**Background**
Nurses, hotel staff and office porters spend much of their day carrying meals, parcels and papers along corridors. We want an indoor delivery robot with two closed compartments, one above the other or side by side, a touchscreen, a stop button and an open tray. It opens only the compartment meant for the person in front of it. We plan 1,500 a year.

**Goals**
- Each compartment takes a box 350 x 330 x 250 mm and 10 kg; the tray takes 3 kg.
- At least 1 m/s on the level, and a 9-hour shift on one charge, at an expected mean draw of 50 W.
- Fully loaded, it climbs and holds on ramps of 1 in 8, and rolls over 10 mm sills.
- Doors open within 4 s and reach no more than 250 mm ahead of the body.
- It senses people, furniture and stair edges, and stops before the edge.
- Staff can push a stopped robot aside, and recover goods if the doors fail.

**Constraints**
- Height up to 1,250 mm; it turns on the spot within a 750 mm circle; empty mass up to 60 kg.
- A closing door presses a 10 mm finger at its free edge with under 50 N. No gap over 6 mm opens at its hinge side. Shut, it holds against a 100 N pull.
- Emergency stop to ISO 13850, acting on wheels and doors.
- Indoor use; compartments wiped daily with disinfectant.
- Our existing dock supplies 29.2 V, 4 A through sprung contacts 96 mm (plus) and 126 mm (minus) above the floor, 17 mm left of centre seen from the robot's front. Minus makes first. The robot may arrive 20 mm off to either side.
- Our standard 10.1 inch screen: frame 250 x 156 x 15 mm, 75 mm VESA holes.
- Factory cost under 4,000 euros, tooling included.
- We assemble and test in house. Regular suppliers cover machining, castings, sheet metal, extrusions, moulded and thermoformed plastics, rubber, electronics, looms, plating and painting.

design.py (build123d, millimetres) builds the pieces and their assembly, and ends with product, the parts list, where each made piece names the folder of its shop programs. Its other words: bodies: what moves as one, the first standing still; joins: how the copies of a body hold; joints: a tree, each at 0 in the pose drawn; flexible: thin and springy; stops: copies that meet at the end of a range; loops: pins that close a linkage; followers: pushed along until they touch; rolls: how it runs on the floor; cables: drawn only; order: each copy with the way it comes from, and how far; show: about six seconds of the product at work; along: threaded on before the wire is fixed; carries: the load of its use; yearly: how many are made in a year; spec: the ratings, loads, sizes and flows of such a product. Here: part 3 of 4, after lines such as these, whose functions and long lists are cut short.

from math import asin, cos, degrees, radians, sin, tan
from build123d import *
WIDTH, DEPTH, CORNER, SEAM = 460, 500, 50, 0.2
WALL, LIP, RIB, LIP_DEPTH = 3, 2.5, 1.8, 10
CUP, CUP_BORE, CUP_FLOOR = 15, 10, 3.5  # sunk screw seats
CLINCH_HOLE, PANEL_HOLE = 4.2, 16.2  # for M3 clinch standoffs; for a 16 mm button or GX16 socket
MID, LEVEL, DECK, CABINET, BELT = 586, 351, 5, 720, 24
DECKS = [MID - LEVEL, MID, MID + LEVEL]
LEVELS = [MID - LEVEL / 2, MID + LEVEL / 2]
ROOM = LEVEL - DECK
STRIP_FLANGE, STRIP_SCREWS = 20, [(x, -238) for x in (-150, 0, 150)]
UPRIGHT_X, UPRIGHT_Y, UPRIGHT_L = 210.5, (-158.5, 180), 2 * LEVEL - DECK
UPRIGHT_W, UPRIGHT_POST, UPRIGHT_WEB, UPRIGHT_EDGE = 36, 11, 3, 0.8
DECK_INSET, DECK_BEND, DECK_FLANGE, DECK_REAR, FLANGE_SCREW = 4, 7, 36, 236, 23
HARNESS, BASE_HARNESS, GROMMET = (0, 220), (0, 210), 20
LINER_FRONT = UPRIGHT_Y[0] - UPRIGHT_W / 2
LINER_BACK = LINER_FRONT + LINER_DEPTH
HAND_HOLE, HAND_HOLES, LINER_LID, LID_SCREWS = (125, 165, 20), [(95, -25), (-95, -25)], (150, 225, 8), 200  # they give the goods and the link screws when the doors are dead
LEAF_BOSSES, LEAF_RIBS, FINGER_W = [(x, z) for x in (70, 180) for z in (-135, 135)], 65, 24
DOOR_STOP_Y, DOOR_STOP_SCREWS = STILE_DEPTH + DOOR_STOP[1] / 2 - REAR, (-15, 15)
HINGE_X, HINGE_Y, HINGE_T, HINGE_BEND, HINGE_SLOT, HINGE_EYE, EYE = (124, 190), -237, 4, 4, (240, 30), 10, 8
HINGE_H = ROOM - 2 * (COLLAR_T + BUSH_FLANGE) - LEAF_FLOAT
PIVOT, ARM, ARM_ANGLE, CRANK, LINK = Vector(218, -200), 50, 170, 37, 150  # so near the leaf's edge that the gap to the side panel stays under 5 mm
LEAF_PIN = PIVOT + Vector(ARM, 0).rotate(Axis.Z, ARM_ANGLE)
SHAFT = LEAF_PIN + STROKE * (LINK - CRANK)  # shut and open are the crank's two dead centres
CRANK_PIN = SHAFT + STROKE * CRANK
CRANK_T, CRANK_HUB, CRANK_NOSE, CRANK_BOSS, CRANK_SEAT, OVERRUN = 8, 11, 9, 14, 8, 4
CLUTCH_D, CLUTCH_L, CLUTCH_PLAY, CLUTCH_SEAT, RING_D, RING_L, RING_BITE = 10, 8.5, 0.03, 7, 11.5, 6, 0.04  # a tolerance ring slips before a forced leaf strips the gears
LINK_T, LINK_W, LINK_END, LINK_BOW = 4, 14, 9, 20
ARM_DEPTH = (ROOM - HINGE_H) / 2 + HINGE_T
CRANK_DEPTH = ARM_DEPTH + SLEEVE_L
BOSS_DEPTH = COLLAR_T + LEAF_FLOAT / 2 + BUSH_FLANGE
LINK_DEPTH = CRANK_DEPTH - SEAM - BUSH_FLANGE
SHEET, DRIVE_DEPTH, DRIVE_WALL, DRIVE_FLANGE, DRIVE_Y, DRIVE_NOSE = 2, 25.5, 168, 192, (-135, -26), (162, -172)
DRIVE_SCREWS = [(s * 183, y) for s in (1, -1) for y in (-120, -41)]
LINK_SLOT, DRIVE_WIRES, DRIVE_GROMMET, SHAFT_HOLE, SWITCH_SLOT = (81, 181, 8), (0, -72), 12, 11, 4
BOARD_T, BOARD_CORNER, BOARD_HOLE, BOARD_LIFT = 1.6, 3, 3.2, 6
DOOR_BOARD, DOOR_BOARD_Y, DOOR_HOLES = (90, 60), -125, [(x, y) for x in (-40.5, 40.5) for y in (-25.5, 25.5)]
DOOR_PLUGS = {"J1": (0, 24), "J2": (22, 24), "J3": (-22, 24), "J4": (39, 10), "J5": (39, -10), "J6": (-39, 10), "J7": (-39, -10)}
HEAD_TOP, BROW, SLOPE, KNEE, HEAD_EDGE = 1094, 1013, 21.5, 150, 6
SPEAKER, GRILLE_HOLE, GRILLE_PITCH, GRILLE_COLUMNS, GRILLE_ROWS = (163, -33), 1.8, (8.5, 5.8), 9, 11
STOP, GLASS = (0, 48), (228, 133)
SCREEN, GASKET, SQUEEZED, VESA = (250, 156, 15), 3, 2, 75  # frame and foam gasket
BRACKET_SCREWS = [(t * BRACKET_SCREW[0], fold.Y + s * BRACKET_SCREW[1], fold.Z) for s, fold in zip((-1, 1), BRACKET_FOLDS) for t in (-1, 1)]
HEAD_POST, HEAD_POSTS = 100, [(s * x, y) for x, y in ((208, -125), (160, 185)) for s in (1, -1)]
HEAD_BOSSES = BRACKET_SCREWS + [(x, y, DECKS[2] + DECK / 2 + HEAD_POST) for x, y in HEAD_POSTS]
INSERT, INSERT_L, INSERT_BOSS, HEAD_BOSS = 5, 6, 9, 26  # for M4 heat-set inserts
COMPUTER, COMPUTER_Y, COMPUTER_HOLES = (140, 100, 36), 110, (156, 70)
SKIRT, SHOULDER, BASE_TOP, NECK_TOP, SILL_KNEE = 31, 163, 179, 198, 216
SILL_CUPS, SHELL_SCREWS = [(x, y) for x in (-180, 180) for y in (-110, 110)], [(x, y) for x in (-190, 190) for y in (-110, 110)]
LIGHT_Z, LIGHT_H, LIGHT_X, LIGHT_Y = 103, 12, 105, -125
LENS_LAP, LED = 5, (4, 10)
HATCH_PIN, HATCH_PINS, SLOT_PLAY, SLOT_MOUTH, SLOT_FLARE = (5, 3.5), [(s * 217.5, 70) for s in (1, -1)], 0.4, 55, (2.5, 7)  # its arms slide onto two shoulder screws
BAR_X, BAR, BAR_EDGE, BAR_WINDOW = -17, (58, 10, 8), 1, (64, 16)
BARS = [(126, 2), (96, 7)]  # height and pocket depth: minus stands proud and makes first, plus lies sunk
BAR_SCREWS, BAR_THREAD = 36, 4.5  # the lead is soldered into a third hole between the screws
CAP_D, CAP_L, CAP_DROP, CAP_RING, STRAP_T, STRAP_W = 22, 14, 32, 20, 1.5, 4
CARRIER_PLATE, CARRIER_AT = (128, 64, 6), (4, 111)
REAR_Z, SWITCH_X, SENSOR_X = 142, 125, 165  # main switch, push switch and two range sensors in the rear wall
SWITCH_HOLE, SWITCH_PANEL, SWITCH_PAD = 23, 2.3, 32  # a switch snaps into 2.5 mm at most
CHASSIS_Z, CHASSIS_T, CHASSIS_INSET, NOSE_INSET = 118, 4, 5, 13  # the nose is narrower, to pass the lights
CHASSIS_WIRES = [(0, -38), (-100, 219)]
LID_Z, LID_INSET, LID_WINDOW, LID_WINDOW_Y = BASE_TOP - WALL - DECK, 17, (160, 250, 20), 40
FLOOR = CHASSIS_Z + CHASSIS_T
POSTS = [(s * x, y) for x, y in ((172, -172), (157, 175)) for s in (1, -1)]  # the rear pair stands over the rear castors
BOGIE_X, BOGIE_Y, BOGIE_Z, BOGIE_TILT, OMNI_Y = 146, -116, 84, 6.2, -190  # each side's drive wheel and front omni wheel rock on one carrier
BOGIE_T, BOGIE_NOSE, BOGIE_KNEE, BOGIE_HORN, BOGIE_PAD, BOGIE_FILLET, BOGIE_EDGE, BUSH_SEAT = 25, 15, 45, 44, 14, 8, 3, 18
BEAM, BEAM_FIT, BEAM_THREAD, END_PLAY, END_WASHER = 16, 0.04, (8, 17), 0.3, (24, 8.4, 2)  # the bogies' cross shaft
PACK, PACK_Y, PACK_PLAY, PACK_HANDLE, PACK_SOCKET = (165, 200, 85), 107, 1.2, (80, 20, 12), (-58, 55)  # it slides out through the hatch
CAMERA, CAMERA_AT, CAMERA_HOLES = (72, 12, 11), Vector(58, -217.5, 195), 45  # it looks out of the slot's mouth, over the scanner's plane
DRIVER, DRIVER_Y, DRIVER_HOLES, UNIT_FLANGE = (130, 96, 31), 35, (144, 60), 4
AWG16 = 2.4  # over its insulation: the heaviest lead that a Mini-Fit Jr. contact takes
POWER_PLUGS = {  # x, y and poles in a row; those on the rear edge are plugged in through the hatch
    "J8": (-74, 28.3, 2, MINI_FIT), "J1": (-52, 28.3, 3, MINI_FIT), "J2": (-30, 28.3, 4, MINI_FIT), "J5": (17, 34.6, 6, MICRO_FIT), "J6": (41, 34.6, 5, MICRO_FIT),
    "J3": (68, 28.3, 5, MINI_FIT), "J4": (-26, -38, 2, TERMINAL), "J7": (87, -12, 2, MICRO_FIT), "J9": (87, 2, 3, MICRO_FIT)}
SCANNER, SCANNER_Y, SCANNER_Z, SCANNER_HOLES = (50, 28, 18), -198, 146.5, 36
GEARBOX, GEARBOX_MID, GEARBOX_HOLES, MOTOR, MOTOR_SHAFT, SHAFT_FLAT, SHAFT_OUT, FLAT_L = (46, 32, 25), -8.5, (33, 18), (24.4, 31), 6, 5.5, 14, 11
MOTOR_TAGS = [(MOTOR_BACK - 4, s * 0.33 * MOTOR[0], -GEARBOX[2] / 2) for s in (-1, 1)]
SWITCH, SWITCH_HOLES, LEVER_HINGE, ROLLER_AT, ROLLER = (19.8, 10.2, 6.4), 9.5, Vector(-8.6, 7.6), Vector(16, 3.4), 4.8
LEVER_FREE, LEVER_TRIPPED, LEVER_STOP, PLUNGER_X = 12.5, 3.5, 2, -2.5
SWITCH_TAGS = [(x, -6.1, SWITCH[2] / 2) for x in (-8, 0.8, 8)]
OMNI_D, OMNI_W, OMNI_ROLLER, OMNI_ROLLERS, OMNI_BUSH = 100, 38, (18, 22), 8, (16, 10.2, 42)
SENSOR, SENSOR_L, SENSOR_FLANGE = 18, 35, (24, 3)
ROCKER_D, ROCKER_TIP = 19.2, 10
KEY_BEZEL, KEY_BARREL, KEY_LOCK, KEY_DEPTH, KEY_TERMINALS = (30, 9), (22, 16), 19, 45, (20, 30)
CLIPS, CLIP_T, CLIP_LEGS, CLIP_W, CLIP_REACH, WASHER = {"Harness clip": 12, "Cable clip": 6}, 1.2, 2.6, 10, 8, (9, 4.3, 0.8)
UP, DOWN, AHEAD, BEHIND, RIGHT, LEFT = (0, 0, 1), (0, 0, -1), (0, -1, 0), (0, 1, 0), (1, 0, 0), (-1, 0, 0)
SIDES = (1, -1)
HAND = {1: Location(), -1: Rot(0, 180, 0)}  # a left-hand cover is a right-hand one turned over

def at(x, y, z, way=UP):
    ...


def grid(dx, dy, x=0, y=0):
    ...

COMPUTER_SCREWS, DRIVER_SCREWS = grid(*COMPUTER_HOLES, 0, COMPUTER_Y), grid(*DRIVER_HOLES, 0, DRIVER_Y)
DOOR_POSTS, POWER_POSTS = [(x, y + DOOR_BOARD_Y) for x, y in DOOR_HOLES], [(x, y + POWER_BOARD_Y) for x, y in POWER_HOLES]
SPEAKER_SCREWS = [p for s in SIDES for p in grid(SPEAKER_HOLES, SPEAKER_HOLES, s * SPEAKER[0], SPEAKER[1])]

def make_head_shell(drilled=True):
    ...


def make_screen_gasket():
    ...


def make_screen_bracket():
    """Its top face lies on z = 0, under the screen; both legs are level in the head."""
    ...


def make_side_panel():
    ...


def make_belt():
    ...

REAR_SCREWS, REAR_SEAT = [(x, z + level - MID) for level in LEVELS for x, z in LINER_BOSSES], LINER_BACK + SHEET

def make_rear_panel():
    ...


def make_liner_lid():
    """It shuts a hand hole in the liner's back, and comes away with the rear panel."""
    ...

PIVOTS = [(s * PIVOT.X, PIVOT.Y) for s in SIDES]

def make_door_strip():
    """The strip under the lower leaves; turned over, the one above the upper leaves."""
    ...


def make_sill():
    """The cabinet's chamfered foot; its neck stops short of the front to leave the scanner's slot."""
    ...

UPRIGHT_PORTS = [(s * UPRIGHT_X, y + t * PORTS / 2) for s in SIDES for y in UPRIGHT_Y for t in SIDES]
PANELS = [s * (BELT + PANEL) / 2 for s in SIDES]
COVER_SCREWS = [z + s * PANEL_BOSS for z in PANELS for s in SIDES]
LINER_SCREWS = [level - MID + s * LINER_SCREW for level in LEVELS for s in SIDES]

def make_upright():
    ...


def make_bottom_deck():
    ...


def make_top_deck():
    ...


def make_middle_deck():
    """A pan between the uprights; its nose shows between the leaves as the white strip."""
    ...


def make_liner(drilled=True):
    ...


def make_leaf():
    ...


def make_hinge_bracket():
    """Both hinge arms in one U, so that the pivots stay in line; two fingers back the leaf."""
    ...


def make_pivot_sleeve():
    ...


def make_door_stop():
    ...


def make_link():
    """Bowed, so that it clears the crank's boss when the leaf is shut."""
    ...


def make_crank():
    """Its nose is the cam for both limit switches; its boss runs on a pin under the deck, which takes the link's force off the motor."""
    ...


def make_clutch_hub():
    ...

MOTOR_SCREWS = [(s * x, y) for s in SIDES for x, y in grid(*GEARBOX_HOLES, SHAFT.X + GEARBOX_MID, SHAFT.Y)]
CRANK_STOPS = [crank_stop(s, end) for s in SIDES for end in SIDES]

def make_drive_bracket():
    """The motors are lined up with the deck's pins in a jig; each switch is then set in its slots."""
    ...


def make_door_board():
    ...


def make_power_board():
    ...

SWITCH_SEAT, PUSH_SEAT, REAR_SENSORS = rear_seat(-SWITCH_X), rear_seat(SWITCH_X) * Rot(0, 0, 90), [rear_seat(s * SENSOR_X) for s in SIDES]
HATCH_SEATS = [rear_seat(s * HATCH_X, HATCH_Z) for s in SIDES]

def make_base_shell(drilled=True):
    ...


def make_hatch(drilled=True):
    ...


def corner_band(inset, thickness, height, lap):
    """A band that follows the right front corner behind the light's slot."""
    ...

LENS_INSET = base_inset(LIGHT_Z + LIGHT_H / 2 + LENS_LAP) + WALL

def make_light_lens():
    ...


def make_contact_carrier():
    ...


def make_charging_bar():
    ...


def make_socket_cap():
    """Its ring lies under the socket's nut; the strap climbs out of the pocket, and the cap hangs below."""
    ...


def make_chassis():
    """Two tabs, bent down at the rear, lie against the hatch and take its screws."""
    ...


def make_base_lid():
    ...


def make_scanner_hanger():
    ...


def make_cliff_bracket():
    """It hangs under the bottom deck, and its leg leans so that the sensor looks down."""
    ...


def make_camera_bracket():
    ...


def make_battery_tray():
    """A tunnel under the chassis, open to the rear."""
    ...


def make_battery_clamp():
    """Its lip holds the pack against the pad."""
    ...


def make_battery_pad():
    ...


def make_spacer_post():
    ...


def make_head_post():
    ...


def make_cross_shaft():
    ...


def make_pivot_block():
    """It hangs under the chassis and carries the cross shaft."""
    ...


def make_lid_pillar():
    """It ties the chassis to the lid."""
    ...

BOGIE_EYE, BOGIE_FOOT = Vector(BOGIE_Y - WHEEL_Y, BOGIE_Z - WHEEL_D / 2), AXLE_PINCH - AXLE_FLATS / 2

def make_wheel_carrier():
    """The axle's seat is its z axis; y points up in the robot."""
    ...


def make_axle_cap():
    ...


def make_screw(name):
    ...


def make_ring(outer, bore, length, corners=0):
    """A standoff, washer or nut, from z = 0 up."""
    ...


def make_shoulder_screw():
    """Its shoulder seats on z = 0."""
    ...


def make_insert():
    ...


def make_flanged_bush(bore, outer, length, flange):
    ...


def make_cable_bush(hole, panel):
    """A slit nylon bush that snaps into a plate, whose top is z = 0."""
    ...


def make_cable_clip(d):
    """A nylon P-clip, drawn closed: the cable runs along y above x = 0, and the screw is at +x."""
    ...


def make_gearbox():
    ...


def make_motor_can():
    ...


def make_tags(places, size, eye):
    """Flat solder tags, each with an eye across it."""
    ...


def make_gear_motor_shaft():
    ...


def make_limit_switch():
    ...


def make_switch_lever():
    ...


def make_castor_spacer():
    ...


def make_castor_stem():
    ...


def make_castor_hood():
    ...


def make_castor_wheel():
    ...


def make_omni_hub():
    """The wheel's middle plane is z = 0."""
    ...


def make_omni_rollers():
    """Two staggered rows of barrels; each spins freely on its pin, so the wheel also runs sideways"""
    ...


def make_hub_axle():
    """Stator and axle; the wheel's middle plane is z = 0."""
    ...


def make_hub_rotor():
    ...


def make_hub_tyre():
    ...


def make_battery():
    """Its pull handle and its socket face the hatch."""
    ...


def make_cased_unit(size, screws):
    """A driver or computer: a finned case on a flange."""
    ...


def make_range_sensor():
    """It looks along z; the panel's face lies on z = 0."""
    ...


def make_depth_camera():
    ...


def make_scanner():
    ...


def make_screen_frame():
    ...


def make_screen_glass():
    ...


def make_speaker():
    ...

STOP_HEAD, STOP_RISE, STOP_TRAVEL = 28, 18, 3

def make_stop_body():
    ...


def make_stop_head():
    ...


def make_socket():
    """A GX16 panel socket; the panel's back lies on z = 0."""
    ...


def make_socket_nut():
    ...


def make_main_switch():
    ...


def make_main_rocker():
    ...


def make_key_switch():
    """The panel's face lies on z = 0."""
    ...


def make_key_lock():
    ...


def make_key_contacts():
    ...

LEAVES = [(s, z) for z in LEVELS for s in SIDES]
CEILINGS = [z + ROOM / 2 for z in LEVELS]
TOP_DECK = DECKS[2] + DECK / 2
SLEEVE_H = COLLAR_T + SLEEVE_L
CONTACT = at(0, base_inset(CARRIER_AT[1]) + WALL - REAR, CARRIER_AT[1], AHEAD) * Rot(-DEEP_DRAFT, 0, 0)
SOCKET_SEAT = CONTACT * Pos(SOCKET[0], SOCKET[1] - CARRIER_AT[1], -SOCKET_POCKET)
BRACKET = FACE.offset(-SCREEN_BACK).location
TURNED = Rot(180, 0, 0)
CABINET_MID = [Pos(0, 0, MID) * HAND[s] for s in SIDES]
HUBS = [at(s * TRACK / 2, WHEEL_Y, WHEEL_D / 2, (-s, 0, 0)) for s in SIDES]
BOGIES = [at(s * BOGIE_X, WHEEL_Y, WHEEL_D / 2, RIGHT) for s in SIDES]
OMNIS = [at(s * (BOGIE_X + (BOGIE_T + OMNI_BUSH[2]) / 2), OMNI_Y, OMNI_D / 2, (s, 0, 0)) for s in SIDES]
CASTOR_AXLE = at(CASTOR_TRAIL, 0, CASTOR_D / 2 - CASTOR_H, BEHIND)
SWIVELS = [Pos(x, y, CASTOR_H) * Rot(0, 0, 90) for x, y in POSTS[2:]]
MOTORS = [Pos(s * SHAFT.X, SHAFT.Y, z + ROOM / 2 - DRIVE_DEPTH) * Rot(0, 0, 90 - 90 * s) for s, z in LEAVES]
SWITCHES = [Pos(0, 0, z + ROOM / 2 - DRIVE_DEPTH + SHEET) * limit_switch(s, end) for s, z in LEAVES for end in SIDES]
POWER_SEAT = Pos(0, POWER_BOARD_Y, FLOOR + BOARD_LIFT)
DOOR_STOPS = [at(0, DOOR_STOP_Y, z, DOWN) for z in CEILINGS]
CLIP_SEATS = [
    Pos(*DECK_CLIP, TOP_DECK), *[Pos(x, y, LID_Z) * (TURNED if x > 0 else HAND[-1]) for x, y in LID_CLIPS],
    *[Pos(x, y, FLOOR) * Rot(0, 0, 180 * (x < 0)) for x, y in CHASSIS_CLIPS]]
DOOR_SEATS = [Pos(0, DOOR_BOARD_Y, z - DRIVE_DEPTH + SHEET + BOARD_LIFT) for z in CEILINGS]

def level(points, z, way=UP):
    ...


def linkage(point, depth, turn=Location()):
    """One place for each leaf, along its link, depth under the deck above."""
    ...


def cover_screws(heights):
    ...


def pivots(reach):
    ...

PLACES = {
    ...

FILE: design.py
    "Scanner screw": level(grid(SCANNER_HOLES, SCANNER_HOLES, 0, SCANNER_Y), SCANNER_Z - SHEET, DOWN),
    "Base shell": [Location()],
    "Shell screw": level(SHELL_SCREWS, BASE_TOP),
    "Hatch": [Location()],

    "Hatch screw": HATCH_SEATS, "Hatch pin": level(HATCH_PINS, CHASSIS_Z, DOWN),
    "Light lens": [Pos(0, 0, LIGHT_Z) * HAND[s] for s in SIDES], "LED strip": [Pos(0, 0, LIGHT_Z) * HAND[s] for s in SIDES],
    "Contact carrier": [CONTACT],
    "Charging bar": [CONTACT * Pos(BAR_X, z - CARRIER_AT[1], -depth) for z, depth in BARS],
    "Bar screw": [CONTACT * at(BAR_X + s * BAR_SCREWS / 2, z - CARRIER_AT[1], -depth - LIP, DOWN) for z, depth in BARS for s in SIDES],
    "Charging socket": [SOCKET_SEAT * Pos(0, 0, -LIP)], "Socket cap": [SOCKET_SEAT], "Socket nut": [SOCKET_SEAT * Pos(0, 0, STRAP_T - 2)],
    "Main switch": [SWITCH_SEAT], "Main switch rocker": [SWITCH_SEAT],
    "Push switch": [PUSH_SEAT], "Push switch lock": [PUSH_SEAT], "Push switch contacts": [PUSH_SEAT], "Push switch nut": [PUSH_SEAT * at(0, 0, -SWITCH_PANEL, DOWN)],
    "Sill": [Location()],
    "Sill screw": level(SILL_CUPS, DECKS[0] - DECK / 2 - CUP_FLOOR, DOWN),
    "Bottom deck": [Pos(0, 0, DECKS[0])], "Middle deck": [Pos(0, 0, MID)], "Top deck": [Pos(0, 0, DECKS[2])],
    "Deck screw": level(POSTS, DECKS[0] + DECK / 2),
    "Grommet": [Pos(*BASE_HARNESS, LID_Z + DECK)] + [Pos(*HARNESS, z + DECK / 2) for z in DECKS],
    "Upright": [Pos(s * UPRIGHT_X, y, MID) * Rot(0, 0, 90 - 90 * s) for s in SIDES for y in UPRIGHT_Y],
    "Upright screw": level(UPRIGHT_PORTS, DECKS[0] - DECK / 2, DOWN) + level(UPRIGHT_PORTS, TOP_DECK),
    "Flange screw": [at(s * (UPRIGHT_X - UPRIGHT_POST / 2 - DECK), y, MID - FLANGE_SCREW, (-s, 0, 0)) for s in SIDES for x, y in UPRIGHT_PORTS if x > 0],

    "Door strip": [p * Pos(0, 0, SEAM - CABINET / 2) for p in CABINET_MID],
    "Strip screw": [p * q for p in CABINET_MID for q in level(STRIP_SCREWS, -LEVEL - DECK / 2 - WALL, DOWN)],
    "Side panel": [p * Pos(0, 0, z) for p in CABINET_MID for z in PANELS], "Belt": CABINET_MID,
    "Belt screw": cover_screws([0]), "Cover screw": cover_screws(COVER_SCREWS),
    "Liner": [Pos(0, 0, z) for z in LEVELS],
    "Liner screw": [at(s * UPRIGHT_X, LINER_FRONT - WALL, MID + z, AHEAD) for s in SIDES for z in LINER_SCREWS],
    "Rear panel": [Pos(0, 0, MID)], "Liner lid": [at(x, LINER_BACK, z + up, BEHIND) for z in LEVELS for x, up in HAND_HOLES],
    "Rear screw": [at(x, REAR_SEAT + WALL, MID + z, BEHIND) for x, z in REAR_SCREWS],
    "Leaf": [Pos(0, 0, z) * HAND[s] for s, z in LEAVES], "Hinge bracket": [Pos(0, 0, z) * HAND[s] for s, z in LEAVES],
    "Leaf screw": [at(s * x, HINGE_Y + HINGE_T, z + up, BEHIND) for s, z in LEAVES for x, up in LEAF_BOSSES],
    "Hinge bush": [p * TURNED for p in pivots(HINGE_H / 2)],
    "Pivot sleeve": pivots(ROOM / 2) + linkage(LEAF_PIN, ARM_DEPTH + SLEEVE_H) + linkage(CRANK_PIN, CRANK_DEPTH - SLEEVE_H, TURNED) + linkage(SHAFT, 0, TURNED),
    "Pivot screw": level(PIVOTS, DECKS[0] + DECK / 2 + SLEEVE_H) + level(PIVOTS, CEILINGS[1] - SLEEVE_H, DOWN) + linkage(SHAFT, SLEEVE_H, TURNED),
    "Pivot bolt": level(PIVOTS, CEILINGS[0] - SLEEVE_H, DOWN), "Pivot nut": level(PIVOTS, MID + DECK / 2 + SLEEVE_H),
    "Door stop": DOOR_STOPS, "Door stop washer": [p * Pos(x, 0, DECK) for p in DOOR_STOPS for x in DOOR_STOP_SCREWS],
    "Door stop screw": [p * Pos(x, 0, DECK + WASHER[2]) for p in DOOR_STOPS for x in DOOR_STOP_SCREWS],
    "Link": [p if s > 0 else p * Pos(0, 0, LINK_T) * TURNED for p, (s, _) in zip(linkage(LEAF_PIN, LINK_DEPTH), LEAVES)],
    "Link bush": linkage(LEAF_PIN, LINK_DEPTH, TURNED) + linkage(CRANK_PIN, LINK_DEPTH, TURNED), "Link screw": linkage(LEAF_PIN, ARM_DEPTH + SLEEVE_H, TURNED),
    "Crank bush": linkage(SHAFT, BOSS_DEPTH), "Crank stop": [p for z in CEILINGS for p in level(CRANK_STOPS, z - DRIVE_DEPTH)],
    "Crank": linkage(SHAFT, CRANK_DEPTH), "Crank screw": linkage(CRANK_PIN, CRANK_DEPTH - SLEEVE_H),
    "Clutch hub": linkage(SHAFT, DRIVE_DEPTH - SHAFT_OUT + FLAT_L), "Clutch ring": linkage(SHAFT, CRANK_DEPTH + CRANK_T - (CLUTCH_SEAT - RING_L) / 2),
    "Door motor": MOTORS, "Door motor can": MOTORS, "Door motor tags": MOTORS,
    "Door motor shaft": linkage(SHAFT, DRIVE_DEPTH),
    "Motor screw": [p for z in CEILINGS for p in level(MOTOR_SCREWS, z - DRIVE_DEPTH + SHEET)],
    "Limit switch": SWITCHES, "Limit switch tags": SWITCHES,
    "Limit switch lever": [p * Pos(LEVER_HINGE) * Rot(0, 0, lift - LEVER_FREE) * Pos(-LEVER_HINGE) for p, lift in zip(SWITCHES, (LEVER_TRIPPED, LEVER_FREE) * 4)],
    "Switch screw": [p * Pos(s * SWITCH_HOLES / 2, 0, SWITCH[2]) for p in SWITCHES for s in SIDES],
    "Switch nut": [p * at(s * SWITCH_HOLES / 2, 0, -SHEET, DOWN) for p in SWITCHES for s in SIDES],
    "Drive bracket": [Pos(0, 0, z - DRIVE_DEPTH) for z in CEILINGS],
    "Drive screw": [p for z in CEILINGS for p in level(DRIVE_SCREWS, z - SHEET, DOWN)],
    "Drive grommet": [Pos(*DRIVE_WIRES, z - DRIVE_DEPTH + SHEET) for z in CEILINGS],
    "Door board": DOOR_SEATS,
    "Door board screw": [seat * p for seat in DOOR_SEATS for p in level(DOOR_HOLES, BOARD_T)],
    "Door standoff": [p for z in CEILINGS for p in level(DOOR_POSTS, z - DRIVE_DEPTH)],
    "Computer": [Pos(0, COMPUTER_Y, TOP_DECK)],
    "Computer screw": level(COMPUTER_SCREWS, TOP_DECK + UNIT_FLANGE),
    "Head shell": [Location()],
    "Head insert": [Pos(p) * TURNED for p in HEAD_BOSSES],
    "Head post": level(HEAD_POSTS, TOP_DECK), "Head stud": level(HEAD_POSTS, TOP_DECK + HEAD_POST - INSERT_L, DOWN), "Head screw": level(HEAD_POSTS, CEILINGS[1], DOWN),
    **{name: [p * Pos(-d / 2 - CLIP_REACH, 0) for p in seats] for (name, d), seats in zip(CLIPS.items(), (CLIP_SEATS[:1], CLIP_SEATS[1:]))},
    "Clip washer": [p * Pos(0, 0, CLIP_LEGS) for p in CLIP_SEATS], "Clip screw": [p * Pos(0, 0, CLIP_LEGS + WASHER[2]) for p in CLIP_SEATS],
    "Screen gasket": [BRACKET * Pos(0, 0, SCREEN[2] + SQUEEZED - GASKET)],
    "Touchscreen": [BRACKET], "Touchscreen glass": [BRACKET * Pos(0, 0, SCREEN[2])], "Screen bracket": [BRACKET],
    "Screen screw": [BRACKET * p for p in level(grid(VESA, VESA), -SHEET, DOWN)] + [at(x, y, z - SHEET, DOWN) for x, y, z in BRACKET_SCREWS],
    "Speaker": [BRACKET * Pos(s * SPEAKER[0], SPEAKER[1]) * Rot(0, 0, 180) for s in SIDES],
    "Speaker screw": [BRACKET * p for p in level(SPEAKER_SCREWS, 1)], "Speaker nut": [BRACKET * p for p in level(SPEAKER_SCREWS, -SHEET, DOWN)],
    "Stop button": [Pos(*STOP, HEAD_TOP)], "Stop button head": [Pos(*STOP, HEAD_TOP)], "Stop button nut": [at(*STOP, HEAD_TOP - WALL, DOWN)],
}
SCREWS = {  # threads in metal are set with medium threadlocker; screws that bear on ABS have a dry nylon patch instead
    "Block screw": "ISO4762 M6x16", "Pillar screw": "ISO4762 M6x16", "Wheel screw": "ISO4762 M10x60", "Hatch screw": "ISO7380 M4x10",
    "Axle screw": "ISO4762 M6x25", "Shaft screw": "ISO7380 M8x16", "Shaft set screw": "ISO4026 M6x10", "Post screw": "ISO7380 M10x16",
    "Head stud": "ROD M4x12", "Deck screw": "ISO10642 M5x16", "Rear screw": "TAPPING 3.5x16",
    "Pivot bolt": "ISO4762 M4x30", "Switch screw": "ISO4762 M2x12", "Door stop screw": "ISO7380 M4x10", "Speaker screw": "ISO7380 M3x8",
    **dict.fromkeys(("Upright screw", "Flange screw", "Head screw"), "ISO4762 M5x16"),
    **dict.fromkeys(("Crank screw", "Liner screw"), "ISO7380 M4x14"),
    **dict.fromkeys(("Pivot screw", "Link screw"), "ISO7380 M4x12"),
    **dict.fromkeys(("Chassis screw", "Shell screw", "Sill screw", "Strip screw", "Computer screw", "Screen screw", "Clip screw"), "ISO7380 M4x8"),
    **dict.fromkeys(("Hanger screw", "Drive screw", "Tray screw", "Clamp screw", "Bracket screw"), "ISO7380 M4x6"),
    **dict.fromkeys(("Power board screw", "Door board screw", "Scanner screw", "Camera screw", "Bar screw", "Motor screw"), "ISO7380 M3x6"),
    **dict.fromkeys(("Belt screw", "Cover screw", "Leaf screw"), "TAPPING 3.5x13"),
}


def copies(name, piece=None):
    piece = piece or make_screw(SCREWS[name])
    return [place * piece for place in PLACES[name]]


if __name__ == "__main__":
    door_bush, door_standoff = make_flanged_bush(8, HINGE_EYE, 5.5, 15), make_ring(CLINCH_HOLE, 3, SHEET + BOARD_LIFT)
    assembly = Compound(children=[
        *copies("Chassis", make_chassis()),  # Chassis
        *copies("Chassis grommet", make_cable_bush(GROMMET, CHASSIS_T)),  # Chassis grommet
        *copies("Spacer post", make_spacer_post()),  # Spacer post
        *copies("Post screw"),  # Post screw
        *copies("Castor spacer", make_castor_spacer()),  # Castor spacer
        *copies("Castor stem", make_castor_stem()),  # Castor stem
        *copies("Castor hood", make_castor_hood()),  # Castor hood
        *copies("Castor wheel", make_castor_wheel()),  # Castor wheel
        *copies("Pivot block", make_pivot_block()),  # Pivot block
        *copies("Block screw"),  # Block screw
        *copies("Lid pillar", make_lid_pillar()),  # Lid pillar
        *copies("Pillar screw"),  # Pillar screw
        *copies("Cross shaft", make_cross_shaft()),  # Cross shaft
        *copies("Shaft set screw"),  # Shaft set screw
        *copies("Shaft washer", make_ring(*END_WASHER)),  # Shaft washer
        *copies("Shaft screw"),  # Shaft screw
        *copies("Wheel carrier", make_wheel_carrier()),  # Wheel carrier
        *copies("Carrier bush", make_flanged_bush(BEAM, BUSH_SEAT, 12, 24)),  # Carrier bush
        *copies("Omni wheel hub", make_omni_hub()),  # Omni wheel hub
        *copies("Omni wheel rollers", make_omni_rollers()),  # Omni wheel rollers
        *copies("Omni wheel bush", make_ring(*OMNI_BUSH)),  # Omni wheel bush
        *copies("Wheel screw"),  # Wheel screw
        *copies("Hub motor axle", make_hub_axle()),  # Hub motor axle
        *copies("Hub motor rotor", make_hub_rotor()),  # Hub motor rotor
        *copies("Hub motor tyre", make_hub_tyre()),  # Hub motor tyre
        *copies("Axle cap", make_axle_cap()),  # Axle cap
        *copies("Axle screw"),  # Axle screw
        *copies("Cliff bracket", make_cliff_bracket()),  # Cliff bracket
        *copies("Camera bracket", make_camera_bracket()),  # Camera bracket
        *copies("Bracket screw"),  # Bracket screw
        *copies("Cliff sensor", make_range_sensor()),  # Cliff sensor
        *copies("Rear sensor", make_range_sensor()),  # Rear sensor
        *copies("Sensor nut", make_ring(24, SENSOR, 4, corners=6)),  # Sensor nut
        *copies("Battery tray", make_battery_tray()),  # Battery tray
        *copies("Tray screw"),  # Tray screw
        *copies("Depth camera", make_depth_camera()),  # Depth camera
        *copies("Camera screw"),  # Camera screw
        *copies("Battery", make_battery()),  # Battery
        *copies("Battery pad", make_battery_pad()),  # Battery pad
        *copies("Battery clamp", make_battery_clamp()),  # Battery clamp
        *copies("Clamp screw"),  # Clamp screw
        *copies("Motor driver", make_cased_unit(DRIVER, DRIVER_HOLES)),  # Motor driver
        *copies("Chassis screw"),  # Chassis screw
        *copies("Power board", make_power_board()),  # Power board
        *copies("Power standoff", make_ring(CLINCH_HOLE, 3, CHASSIS_T + BOARD_LIFT)),  # Power standoff
        *copies("Power board screw"),  # Power board screw
        *copies("Base lid", make_base_lid()),  # Base lid
        *copies("Scanner hanger", make_scanner_hanger()),  # Scanner hanger
        *copies("Hanger screw"),  # Hanger screw
        *copies("Scanner", make_scanner()),  # Scanner
        *copies("Scanner screw"),  # Scanner screw
        *copies("Base shell", make_base_shell()),  # Base shell
        *copies("Shell screw"),  # Shell screw
        *copies("Hatch", make_hatch()),  # Hatch
        *copies("Hatch screw"),  # Hatch screw
        *copies("Hatch pin", make_shoulder_screw()),  # Hatch pin
        *copies("Light lens", make_light_lens()),  # Light lens
        *copies("LED strip", corner_band(LENS_INSET + WALL, *LED, 0)),  # LED strip
        *copies("Contact carrier", make_contact_carrier()),  # Contact carrier
        *copies("Charging bar", make_charging_bar()),  # Charging bar
        *copies("Bar screw"),  # Bar screw
        *copies("Charging socket", make_socket()),  # Charging socket
        *copies("Socket cap", make_socket_cap()),  # Socket cap
        *copies("Socket nut", make_socket_nut()),  # Socket nut
        *copies("Main switch", make_main_switch()),  # Main switch

        *copies("Main switch rocker", make_main_rocker()),  # Main switch rocker
        *copies("Push switch", make_key_switch()),  # Push switch
        *copies("Push switch lock", make_key_lock()),  # Push switch lock
        *copies("Push switch nut", make_ring(28.6, KEY_BARREL[0], 5)),  # Push switch nut
        *copies("Push switch contacts", make_key_contacts()),  # Push switch contacts
        *copies("Sill", make_sill()),  # Sill
        *copies("Sill screw"),  # Sill screw
        *copies("Bottom deck", make_bottom_deck()),  # Bottom deck
        *copies("Middle deck", make_middle_deck()),  # Middle deck
        *copies("Top deck", make_top_deck()),  # Top deck
        *copies("Deck screw"),  # Deck screw
        *copies("Grommet", make_cable_bush(GROMMET, DECK)),  # Grommet
        *copies("Upright", make_upright()),  # Upright
        *copies("Upright screw"),  # Upright screw
        *copies("Flange screw"),  # Flange screw
        *copies("Door strip", make_door_strip()),  # Door strip
        *copies("Strip screw"),  # Strip screw
        *copies("Side panel", make_side_panel()),  # Side panel
        *copies("Belt", make_belt()),  # Belt
        *copies("Belt screw"),  # Belt screw
        *copies("Cover screw"),  # Cover screw
        *copies("Liner", make_liner()),  # Liner
        *copies("Liner screw"),  # Liner screw
        *copies("Rear panel", make_rear_panel()),  # Rear panel
        *copies("Liner lid", make_liner_lid()),  # Liner lid
        *copies("Rear screw"),  # Rear screw
        *copies("Leaf", make_leaf()),  # Leaf
        *copies("Hinge bracket", make_hinge_bracket()),  # Hinge bracket
        *copies("Leaf screw"),  # Leaf screw
        *copies("Hinge bush", door_bush),  # Hinge bush
        *copies("Pivot sleeve", make_pivot_sleeve()),  # Pivot sleeve
        *copies("Pivot screw"),  # Pivot screw
        *copies("Pivot bolt"),  # Pivot bolt
        *copies("Pivot nut", make_ring(7, 4, 5, corners=6)),  # Pivot nut
        *copies("Door stop", make_door_stop()),  # Door stop
        *copies("Door stop washer", make_ring(*WASHER)),  # Door stop washer
        *copies("Door stop screw"),  # Door stop screw
        *copies("Link", make_link()),  # Link
        *copies("Link screw"),  # Link screw
        *copies("Link bush", door_bush),  # Link bush
        *copies("Crank", make_crank()),  # Crank
        *copies("Crank screw"),  # Crank screw
        *copies("Clutch hub", make_clutch_hub()),  # Clutch hub
        *copies("Clutch ring", make_ring(RING_D + RING_BITE, CLUTCH_D - RING_BITE, RING_L)),  # Clutch ring
        *copies("Crank bush", door_bush),  # Crank bush
        *copies("Crank stop", door_standoff),  # Crank stop
        *copies("Door motor", make_gearbox()),  # Door motor
        *copies("Door motor can", make_motor_can()),  # Door motor can
        *copies("Door motor tags", make_tags([at(*p, BEHIND) for p in MOTOR_TAGS], (8, 2.8, 0.5), 1.2)),  # Door motor tags
        *copies("Door motor shaft", make_gear_motor_shaft()),  # Door motor shaft
        *copies("Motor screw"),  # Motor screw
        *copies("Limit switch", make_limit_switch()),  # Limit switch
        *copies("Limit switch lever", make_switch_lever()),  # Limit switch lever
        *copies("Limit switch tags", make_tags([at(*p, RIGHT) for p in SWITCH_TAGS], (6.4, 3.2, 0.5), 1.6)),  # Limit switch tags
        *copies("Switch screw"),  # Switch screw
        *copies("Switch nut", make_ring(4, 2, 1.6, corners=6)),  # Switch nut
        *copies("Drive bracket", make_drive_bracket()),  # Drive bracket
        *copies("Drive screw"),  # Drive screw
        *copies("Drive grommet", make_cable_bush(DRIVE_GROMMET, SHEET)),  # Drive grommet
        *copies("Door board", make_door_board()),  # Door board
        *copies("Door standoff", door_standoff),  # Door standoff
        *copies("Door board screw"),  # Door board screw
        *copies("Computer", make_cased_unit(COMPUTER, COMPUTER_HOLES)),  # Computer
        *copies("Computer screw"),  # Computer screw
        *copies("Head shell", make_head_shell()),  # Head shell
        *copies("Head insert", make_insert()),  # Head insert
        *copies("Head post", make_head_post()),  # Head post
        *copies("Head stud"),  # Head stud
        *copies("Head screw"),  # Head screw
        *copies("Screen gasket", make_screen_gasket()),  # Screen gasket
        *copies("Touchscreen", make_screen_frame()),  # Touchscreen
        *copies("Touchscreen glass", make_screen_glass()),  # Touchscreen glass
        *copies("Screen bracket", make_screen_bracket()),  # Screen bracket
        *copies("Screen screw"),  # Screen screw
        *copies("Speaker", make_speaker()),  # Speaker
        *copies("Speaker screw"),  # Speaker screw
        *copies("Speaker nut", make_ring(5.5, 3, 4, corners=6)),  # Speaker nut
        *copies("Stop button", make_stop_body()),  # Stop button
        *copies("Stop button head", make_stop_head()),  # Stop button head
        *copies("Stop button nut", make_ring(20, 16, 4)),  # Stop button nut
        *copies("Harness clip", make_cable_clip(CLIPS["Harness clip"])),  # Harness clip
        *copies("Cable clip", make_cable_clip(CLIPS["Cable clip"])),  # Cable clip
        *copies("Clip washer", make_ring(*WASHER)),  # Clip washer
        *copies("Clip screw"),  # Clip screw
    ])


def named(name, *numbers):
    return [f"{name}-{n}" for n in numbers or range(1, len(PLACES[name]) + 1)]


def share(name, k, parts):
    """The k-th of equal shares of a piece's copies."""
    size = len(PLACES[name]) // parts
    return named(name)[k * size:(k + 1) * size]


def place_of(copy):
    name, _, number = copy.rpartition("-")
    return PLACES[name][int(number) - 1]


def point(place, *local):
    return [round(v, 2) for v in (place * Pos(*local)).position] if local else [round(v, 2) for v in place.position]


def axis(place):
    return [round(v, 4) + 0 for v in place.z_axis.direction]


def put(names, way, travel=60):
    return {"put": names, "from": list(way), "travel": travel}


def drive(names, sense=1, travel=20):
    """Screws, nuts and bushes go in along their own axes."""
    ways = {}
    for name in names:
        ways.setdefault(tuple(sense * v for v in axis(place_of(name))), []).append(name)
    return [put(some, way, travel) for way, some in ways.items()]


def group(name, steps, way, travel):
    return [{"group": name, "steps": steps}, put(["@" + name], way, travel)]


def castor(k):
    return put([f"Castor stem-{k + 1}", f"Castor hood-{k + 1}", *share("Castor wheel", k, 2)], DOWN)


def bogie(k):
    steps = group(f"bogie {k + 1}", [{"put": share("Wheel carrier", k, 2)}, *drive(share("Carrier bush", k, 2))], (SIDES[k], 0, 0), 130)
    steps += drive(share("Shaft washer", k, 2)) + drive(share("Shaft screw", k, 2))
    steps += [put([f"Omni wheel {part}-{k + 1}" for part in ("hub", "rollers", "bush")], (SIDES[k], 0, 0), 80), *drive(share("Wheel screw", k, 2), travel=70)]
    return [*steps, put([f"Hub motor {part}-{k + 1}" for part in ("axle", "rotor", "tyre")], DOWN, 110), put(share("Axle cap", k, 2), DOWN), *drive(share("Axle screw", k, 2), travel=30)]


def sensors():
    """What hangs under the bottom deck, each on its bracket."""
    steps = group("camera", [{"put": named("Camera bracket")}, *drive(named("Depth camera")), *drive(named("Camera screw"))], DOWN, 60)
    for n in (1, 2, 3, 4):
        steps += group(f"cliff sensor {n}", [{"put": named("Cliff bracket", n)}, *drive(named("Cliff sensor", n), travel=45), *drive(named("Sensor nut", n), travel=45)], DOWN, 60)
    return steps + drive(named("Bracket screw"))


def clips(*numbers):
    names = named("Harness clip") + named("Cable clip")
    return drive([names[n - 1] for n in numbers]) + drive(named("Clip washer", *numbers)) + drive(named("Clip screw", *numbers))


def door_drive(k):
    """What hangs under one level's roof."""
    steps = [{"put": share("Drive bracket", k, 2)}, put(share("Door standoff", k, 2) + share("Crank stop", k, 2), DOWN, 12), put(share("Drive grommet", k, 2), UP, 10)]
    steps += [put([f"Door motor{part}-{2 * k + n}" for part in ("", " can", " tags", " shaft")], DOWN) for n in (1, 2)]
    steps += [put([f"Limit switch{part}-{4 * k + n}" for part in ("", " lever", " tags")], UP) for n in (1, 2, 3, 4)]
    steps += [put(share(name, k, 2), UP) for name in ("Motor screw", "Switch screw")] + drive(share("Switch nut", k, 2))
    for n in (2 * k + 1, 2 * k + 2):
        steps += group(f"crank {n}", [{"put": named("Crank", n)}, put(named("Crank bush", n), UP), put(named("Clutch ring", n), DOWN), put(named("Clutch hub", n), DOWN)], UP, 60)
        steps += group(f"link {n}", [{"put": named("Link", n)}, *drive(named("Link bush", n, n + 4))], UP, 60)
    steps += [put(share("Pivot sleeve", 6 + k, 10), UP), put(share("Crank screw", k, 2), UP), put(share("Door board", k, 2), UP), put(share("Door board screw", k, 2), UP)]
    pins = drive(share("Pivot sleeve", 8 + k, 10)) + drive(share("Pivot screw", 2 + k, 4))
    return [*pins, *group(f"door drive {k + 1}", steps, DOWN, 60), *drive(share("Drive screw", k, 2))]


def leaf_unit(k):
    steps = [{"put": share("Hinge bracket", k, 4)}, *drive(share("Hinge bush", k, 4)), *drive(share("Pivot sleeve", k, 10), -1), put(share("Leaf", k, 4), AHEAD, 80), *drive(share("Leaf screw", k, 4))]
    return group(f"leaf {k + 1}", steps, AHEAD, 100)


def hang_leaves(k):
    """One side's two leaves, pinned through the hand holes in the liners' backs."""
    steps = leaf_unit(k) + leaf_unit(k + 2)
    for rise, names in ((-150, named("Pivot screw", 3 + k) + named("Pivot bolt", 1 + k) + named("Pivot sleeve", 9 + k, 11 + k)),
                        (150, named("Pivot screw", 1 + k) + named("Pivot nut", 1 + k)), (-150, named("Link screw", 1 + k, 3 + k))):
        steps.append({"put": names, "path": [[0, 0, rise], [-100 * SIDES[k], 0, 0], [0, DEPTH, 0]]})
    return steps


FRONT_WAY, FACE_UP, FACE_DOWN = axis(CONTACT), axis(BRACKET), axis(BRACKET * TURNED)
ORDER = [
    {"put": named("Chassis")}, put(named("Power standoff"), DOWN, 15), put(named("Chassis grommet"), UP, 12),
    *drive(named("Hatch pin")), put(named("Lid pillar"), UP), *drive(share("Pillar screw", 0, 2)),
    put(named("Spacer post"), UP), *drive(named("Post screw")), *drive(named("Castor spacer"), -1), castor(0), castor(1),
    put(named("Pivot block"), DOWN), *drive(named("Block screw")), put(named("Cross shaft"), RIGHT, WIDTH), *drive(named("Shaft set screw"), travel=30), *bogie(0), *bogie(1),
    *group("tray", [{"put": named("Battery tray")}, *drive(named("Battery pad"))], DOWN, 100), *drive(named("Tray screw")),
    *[put(named(name), UP) for name in ("Motor driver", "Chassis screw", "Power board")], *drive(named("Power board screw")), *clips(6, 7),
    *group("base cover", [
        {"put": named("Base shell")},
        *group("lid", [{"put": named("Base lid")}, put(named("Grommet", 1), UP, 12), put(named("Scanner hanger"), DOWN), *drive(named("Hanger screw")), put(named("Scanner"), UP), *drive(named("Scanner screw")), *clips(2, 3, 4, 5)], DOWN, 180),
        *drive(named("Shell screw")),
        *[put(named(name, k + 1), (-0.7 * s, 0.7, 0), 30) for name in ("Light lens", "LED strip") for k, s in enumerate(SIDES)],
        *group("contacts", [{"put": named("Contact carrier")}, put(named("Charging bar"), FRONT_WAY, 20), *drive(named("Bar screw")), *drive(named("Charging socket"), -1)], [-v for v in FRONT_WAY], 20),
        *drive(named("Socket cap")), *drive(named("Socket nut")), put(named("Main switch") + named("Main switch rocker"), axis(SWITCH_SEAT), 30),
        put(named("Push switch") + named("Push switch lock"), axis(PUSH_SEAT), 30), *drive(named("Push switch nut")), *drive(named("Push switch contacts"), -1),
        *drive(named("Rear sensor"), travel=45), *drive(named("Sensor nut")[4:], travel=45)], UP, 220),
    *drive(share("Pillar screw", 1, 2)),
    *group("cabinet foot", [
        {"put": named("Bottom deck")}, put(named("Grommet", 2), UP, 12), put(named("Upright"), UP), *drive(share("Upright screw", 0, 2)),
        put(named("Door strip", 1), DOWN), *drive(share("Strip screw", 0, 2)), *sensors(), put(named("Sill"), DOWN), *drive(named("Sill screw"))], UP, 70),
    *drive(named("Deck screw")), *[put(named("Belt", k + 1), (s, 0, 0)) for k, s in enumerate(SIDES)], *drive(named("Belt screw")),
    *group("middle floor", [{"put": named("Middle deck")}, put(named("Grommet", 3), UP, 12), *door_drive(0)], UP, 420), *drive(named("Flange screw")),
    *group("top floor", [
        {"put": named("Top deck")}, put(named("Grommet", 4), UP, 12), *door_drive(1), put(named("Door strip", 2), UP), *drive(share("Strip screw", 1, 2)),
        put(named("Computer"), UP), *drive(named("Computer screw")), *clips(1)], UP, 70),
    *drive(share("Upright screw", 1, 2)),
    *group("head", [
        {"put": named("Head shell")}, *drive(named("Head insert")), put(named("Stop button") + named("Stop button head"), UP), *drive(named("Stop button nut")), put(named("Screen gasket"), FACE_DOWN, 20),
        *group("screen", [
            {"put": named("Screen bracket")}, put(named("Speaker"), FACE_UP), *drive(named("Speaker screw")), *drive(named("Speaker nut")),
            put(named("Touchscreen") + named("Touchscreen glass"), FACE_UP), *drive(share("Screen screw", 0, 2))], DOWN, 160),
        *drive(share("Screen screw", 1, 2)), *drive(named("Head stud")), put(named("Head post"), DOWN)], UP, 170),
    *[put([screw], DOWN) for screw in named("Head screw")],
    *[put(share("Side panel", k, 2), (s, 0, 0)) for k, s in enumerate(SIDES)], *drive(named("Cover screw"), travel=27),
    put(named("Liner"), AHEAD, 460), *drive(named("Liner screw")),
    *drive(named("Door stop")), *drive(named("Door stop washer")), *drive(named("Door stop screw")), *hang_leaves(0), *hang_leaves(1),
    *group("rear cover", [{"put": named("Rear panel")}, put(named("Liner lid"), AHEAD, 20)], BEHIND, 60), *drive(named("Rear screw")),
    put(named("Battery"), BEHIND, 260), put(named("Battery clamp"), BEHIND, 50), *drive(named("Clamp screw")), put(named("Hatch"), BEHIND, 280), *drive(named("Hatch screw")),
]

BODIES, JOINTS, LOOPS, FOLLOWERS, STOPS = {"frame": []}, [], [], [], []


def joint(name, kind, on, names, place, way=None, **more):
    BODIES[name] = names
    JOINTS.append({"name": name, "type": kind, "on": on, "moves": name, "at": point(place), "axis": list(way or axis(place)), **more})


for k, hub in enumerate(HUBS):
    carried = [c for name in ("Wheel carrier", "Carrier bush", "Hub motor axle", "Axle cap", "Axle screw", "Omni wheel bush", "Wheel screw") for c in share(name, k, 2)]
    joint(f"suspension {k + 1}", "hinge", "frame", carried, BOGIES[k] * Pos(BOGIE_EYE), range=[-BOGIE_TILT, BOGIE_TILT], holds_by="load")  # the floor under its two wheels sets it
    joint(f"drive wheel {k + 1}", "hinge", f"suspension {k + 1}", share("Hub motor rotor", k, 2) + share("Hub motor tyre", k, 2), hub, RIGHT, holds_by=[f"Hub motor rotor-{k + 1}", f"Hub motor axle-{k + 1}"])
    joint(f"front wheel {k + 1}", "hinge", f"suspension {k + 1}", share("Omni wheel hub", k, 2) + share("Omni wheel rollers", k, 2), OMNIS[k], RIGHT)
    STOPS += [{"joint": f"suspension {k + 1}", "at": s * BOGIE_TILT, "between": [f"Wheel carrier-{k + 1}", "Chassis-1"]} for s in SIDES]
for k, swivel in enumerate(SWIVELS):
    joint(f"swivel {k + 1}", "hinge", "frame", share("Castor hood", k, 2), swivel)
    for n in (2 * k + 1, 2 * k + 2):
        joint(f"castor {n}", "hinge", f"swivel {k + 1}", named("Castor wheel", n), swivel * CASTOR_AXLE, RIGHT)
for n, (s, z) in enumerate(LEAVES, 1):
    hung = [c for name in ("Leaf", "Hinge bracket", "Leaf screw", "Hinge bush", "Link screw") for c in share(name, n - 1, 4)]
    joint(f"crank {n}", "hinge", "frame", [f"{name}-{n}" for name in ("Crank", "Crank bush", "Door motor shaft", "Clutch hub", "Clutch ring", "Crank screw")] + named("Pivot sleeve", 12 + n), place_of(f"Crank-{n}"), (0, 0, s),
          range=[-OVERRUN, 180 + OVERRUN], holds_by=[f"Door motor shaft-{n}", f"Door motor-{n}"])
    STOPS += [{"joint": f"crank {n}", "at": angle, "between": [f"Crank-{n}", post]} for angle, post in zip((-OVERRUN, 180 + OVERRUN), share("Crank stop", n - 1, 4))]
    joint(f"link {n}", "hinge", f"crank {n}", named("Link", n) + named("Link bush", n, n + 4), place_of(f"Crank screw-{n}"))
    joint(f"leaf {n}", "hinge", "frame", hung + named("Pivot sleeve", 8 + n), Pos(s * PIVOT.X, PIVOT.Y, z), (0, 0, s))  # the link sets its range: 0 to SWING
    LOOPS.append({"between": [f"link {n}", f"leaf {n}"], "at": point(place_of(f"Link-{n}"), 0, 0, LINK_T / 2), "axis": list(UP)})
    for end, m, lift in (("shut", 2 * n - 1, LEVER_TRIPPED), ("open", 2 * n, LEVER_FREE)):
        lever = f"Limit switch lever-{m}"
        joint(f"{end} switch {n}", "hinge", "frame", [lever], place_of(lever) * Pos(LEVER_HINGE.X, LEVER_HINGE.Y, SWITCH[2] / 2), DOWN, range=[lift - LEVER_FREE, lift - LEVER_STOP])
        FOLLOWERS.append({"joint": f"{end} switch {n}", "between": [lever, f"Crank-{n}"], "toward": -1})
joint("stop button", "slide", "frame", named("Stop button head"), place_of("Stop button-1"), DOWN, range=[0, STOP_TRAVEL])  # it latches down, and a twist frees it
joint("main switch", "hinge", "frame", named("Main switch rocker"), SWITCH_SEAT, LEFT, range=[0, 2 * ROCKER_TIP])
joint("push switch", "hinge", "frame", named("Push switch lock"), PUSH_SEAT, range=[-90, 0])  # its key cuts the drive and frees the brakes, unless the stop button or the main switch is open


def wire(d, colour, *points, start="frame"):
    line = [Vector(p) for p in points]
    ways = [after - before for before, after in zip(line[:1] + line[:-1], line[1:] + line[-1:])]
    return {"d": d, "finish": f"{colour} plastic", "through": [[start if k == 0 else "frame", [round(v, 1) for v in p], [round(v, 2) for v in way.normalized()]] for k, (p, way) in enumerate(zip(line, ways))]}


def pair(d, plug, ends, *way):
    """Both leads of a part: from its two terminals along one way to a plug's two poles."""
    return [wire(d, colour, end, *[Vector(p) + Vector(0.6, 0.3, 0.6) * s * d for p in way], *pole) for s, colour, end, pole in zip((-1, 1), ("red", "black"), ends, plug)]


def power_plug(name, *pins):
    """The way to each pin: from behind on the board's rear edge, else from above."""
    x, y, poles, (pitch, rows) = POWER_PLUGS[name]
    spots = [(x + ((n - 1) % poles - (poles - 1) / 2) * pitch, y + (0.5 - (n - 1) // poles) * rows) for n in pins]
    return [[point(POWER_SEAT, u, v + out, BOARD_T + up) for out, up in ([(28, 6), (7, 6)] if y > 20 else [(-10, 20)]) + [(0, 0)]] for u, v in spots]


def twin_pair(name, pins, ends, *way):
    """The pack's whole current: two 16 AWG leads to a pole, each on a Mini-Fit contact of its own"""
    return [w for s, poles in zip(SIDES, pins) for w in pair(AWG16, power_plug(name, *poles), ends, *[Vector(p) + Vector(-0.3, 0.6, 0) * s * AWG16 for p in way])]


def door_plug(seat, name):
    x, y = DOOR_PLUGS[name]
    return [[point(seat, x + s * 1.25 * (abs(y) > 20), y + s * 1.25 * (abs(y) < 20), BOARD_T + up) for up in (11, 0)] for s in (-1, 1)]


def clipped(copy, x=0, z=0):
    """Rearward through a clip, in a lane of its own."""
    d = CLIPS[copy.rpartition("-")[0]]
    eye = Vector(point(place_of(copy), 0, 0, d / 2 + CLIP_T))
    return [eye + (x, y, z) for y in (-14, -6, 6, 14)]


def riser(x, y, foot=LID_Z - 15):
    """Through the clip on the top deck and down through the grommets, in a lane of its own."""
    lane = [(x, HARNESS[1] + y, z) for z in (TOP_DECK + 5, DECKS[2] - 12, MID + 12, MID - 12, DECKS[0] + 12, DECKS[0] - 8)] + [(x, BASE_HARNESS[1] + y, z) for z in (NECK_TOP + 5, LID_Z - 15)]
    return clipped("Harness clip-1", x / 2, y / 2) + [p for p in lane if p[2] >= foot]


def lid_way(side, lane):
    """Rearward under the lid, over the cross shaft and the power board."""
    return [p for n in (2 + side, 3 + side) for p in clipped(f"Cable clip-{n}", lane, -lane)] + [(side * 80, 205, DUCT + 2 * lane)]


def down_wire(k):
    """Down through one of the chassis' grommets."""
    return [(*CHASSIS_WIRES[k], z) for z in (FLOOR + 8, CHASSIS_Z - 8)]


PORT_Y, PORT_Z, DUCT, BACK_DUCT, SILL_DUCT = COMPUTER_Y + COMPUTER[1] / 2, TOP_DECK + 16, LID_Z - 10, (230, FLOOR + 22), NECK_TOP + 8

PACK_PLUG = [point(PLACES["Battery"][0], PACK_SOCKET[0] + x, PACK[1] / 2 + 6, PACK_SOCKET[1]) for x in (-7, 7, 0)]
CABLES = [
    *twin_pair("J1", ((5, 2), (4, 1)), PACK_PLUG[:2], (-72, 228, 92), *down_wire(1)[::-1], (-78, *BACK_DUCT)),
    wire(3, "grey", PACK_PLUG[2], (-66, 234, 90), *[Vector(p) + (4, -3, 0) for p in down_wire(1)[::-1]], (-70, *BACK_DUCT), *power_plug("J1", 3)[0]),  # CAN to the pack's gauge
    *twin_pair("J2", ((2, 3), (1, 4)), [point(SWITCH_SEAT, 0, s * 3.5, -24) for s in SIDES], (-118, 212, DUCT - 12), (-85, 222, DUCT - 6), (-45, *BACK_DUCT)),
    *[wire(1.5, "blue", point(PUSH_SEAT, x, y, 1 - KEY_DEPTH), point(PUSH_SEAT, x, y, -8 - KEY_DEPTH), (101, 198, REAR_Z - x / 2 + y / 8), (85, 228, REAR_Z - x / 2), *way)
      for (x, y), way in zip(grid(*KEY_TERMINALS), power_plug("J6", 3, 4, 5, 4))],
    *pair(3.5, power_plug("J4", 1, 2), [(x, DRIVER_Y + DRIVER[1] / 2, FLOOR + 18) for x in (-30, -22)]),
    wire(3.5, "grey", (55, DRIVER_Y + DRIVER[1] / 2, FLOOR + 18), (62, 110, FLOOR + 26), *power_plug("J9", 3)[0]),  # CAN to the motor driver
    *[w for t, pins in zip(SIDES, ((1, 6), (2, 7))) for w in pair(1.5, power_plug("J3", *pins), [(s * 3, STOP[1] + t * 3, HEAD_TOP - 33) for s in SIDES],
                                                                  (3 * t, 62, PORT_Z + 55), (3 * t, 166, PORT_Z + 35), (3 * t, 174, PORT_Z), *riser(1.5 * t, 5.5), (35, *BACK_DUCT))],
    *pair(2.2, power_plug("J3", 8, 3), [(x, PORT_Y, PORT_Z) for x in (20, 26)], (12, 174, PORT_Z - 4), *riser(5, 1), (45, *BACK_DUCT)),
    wire(5, "grey", (-20, PORT_Y, PORT_Z), (-12, 174, PORT_Z - 4), *riser(-4.5, 1.5), (4, *BACK_DUCT), *power_plug("J5", 3)[0]),  # CAN, and the power board's signals
    *pair(2.2, power_plug("J8", 3, 1), [point(place_of(f"Charging bar-{n}"), 0, 0, 1) for n in (2, 1)], (BAR_X, -218, CARRIER_AT[1]), (-26, -210, FLOOR + 10), (-80, -170, DUCT - 12), *lid_way(-1, -0.6)),
    *pair(2.2, power_plug("J8", 4, 2), [point(SOCKET_SEAT, s * 3.8, 0, -14) for s in SIDES], (36, -212, FLOOR + 5), (15, -190, FLOOR + 12), (-80, -160, DUCT - 12), *lid_way(-1, 0.6)),
    wire(3.5, "grey", (-35, PORT_Y, PORT_Z), (-20, 176, PORT_Z - 4), *riser(-3.5, -3.5), (4, 220, DUCT - 12), (45, 222, DUCT - 8), *lid_way(1, 0.7)[::-1], (60, -150, DUCT), (10, -150, SCANNER_Z + 8), (0, SCANNER_Y + SCANNER[0] / 2, SCANNER_Z + 8)),  # USB to the scanner
    wire(3.5, "grey", (-45, PORT_Y, PORT_Z), (-24, 178, PORT_Z - 4), *riser(0, 1, SILL_KNEE), (12, 200, SILL_KNEE), (CAMERA_AT.X, 100, SILL_DUCT), (CAMERA_AT.X + 33, -190, SILL_DUCT),
         *[point(PLACES["Depth camera"][0], 33, up, CAMERA[2] / 2) for up in (18, CAMERA[1] / 2 - 1)]),  # USB to the camera
    wire(5, "black", (0, COMPUTER_Y - COMPUTER[1] / 2, PORT_Z), (0, -90, PORT_Z + 15), point(BRACKET, 0, 0, -8)),  # video, touch and supply to the screen
    *[w for s, speaker in zip(SIDES, PLACES["Speaker"]) for w in pair(1.2, [[(s * 50 + x, COMPUTER_Y - COMPUTER[1] / 2, PORT_Z)] for x in (-2, 2)], [point(speaker, x, -22, -19) for x in (-3, 3)], (s * 140, -100, PORT_Z + 20), (s * 60, 20, PORT_Z))],
]
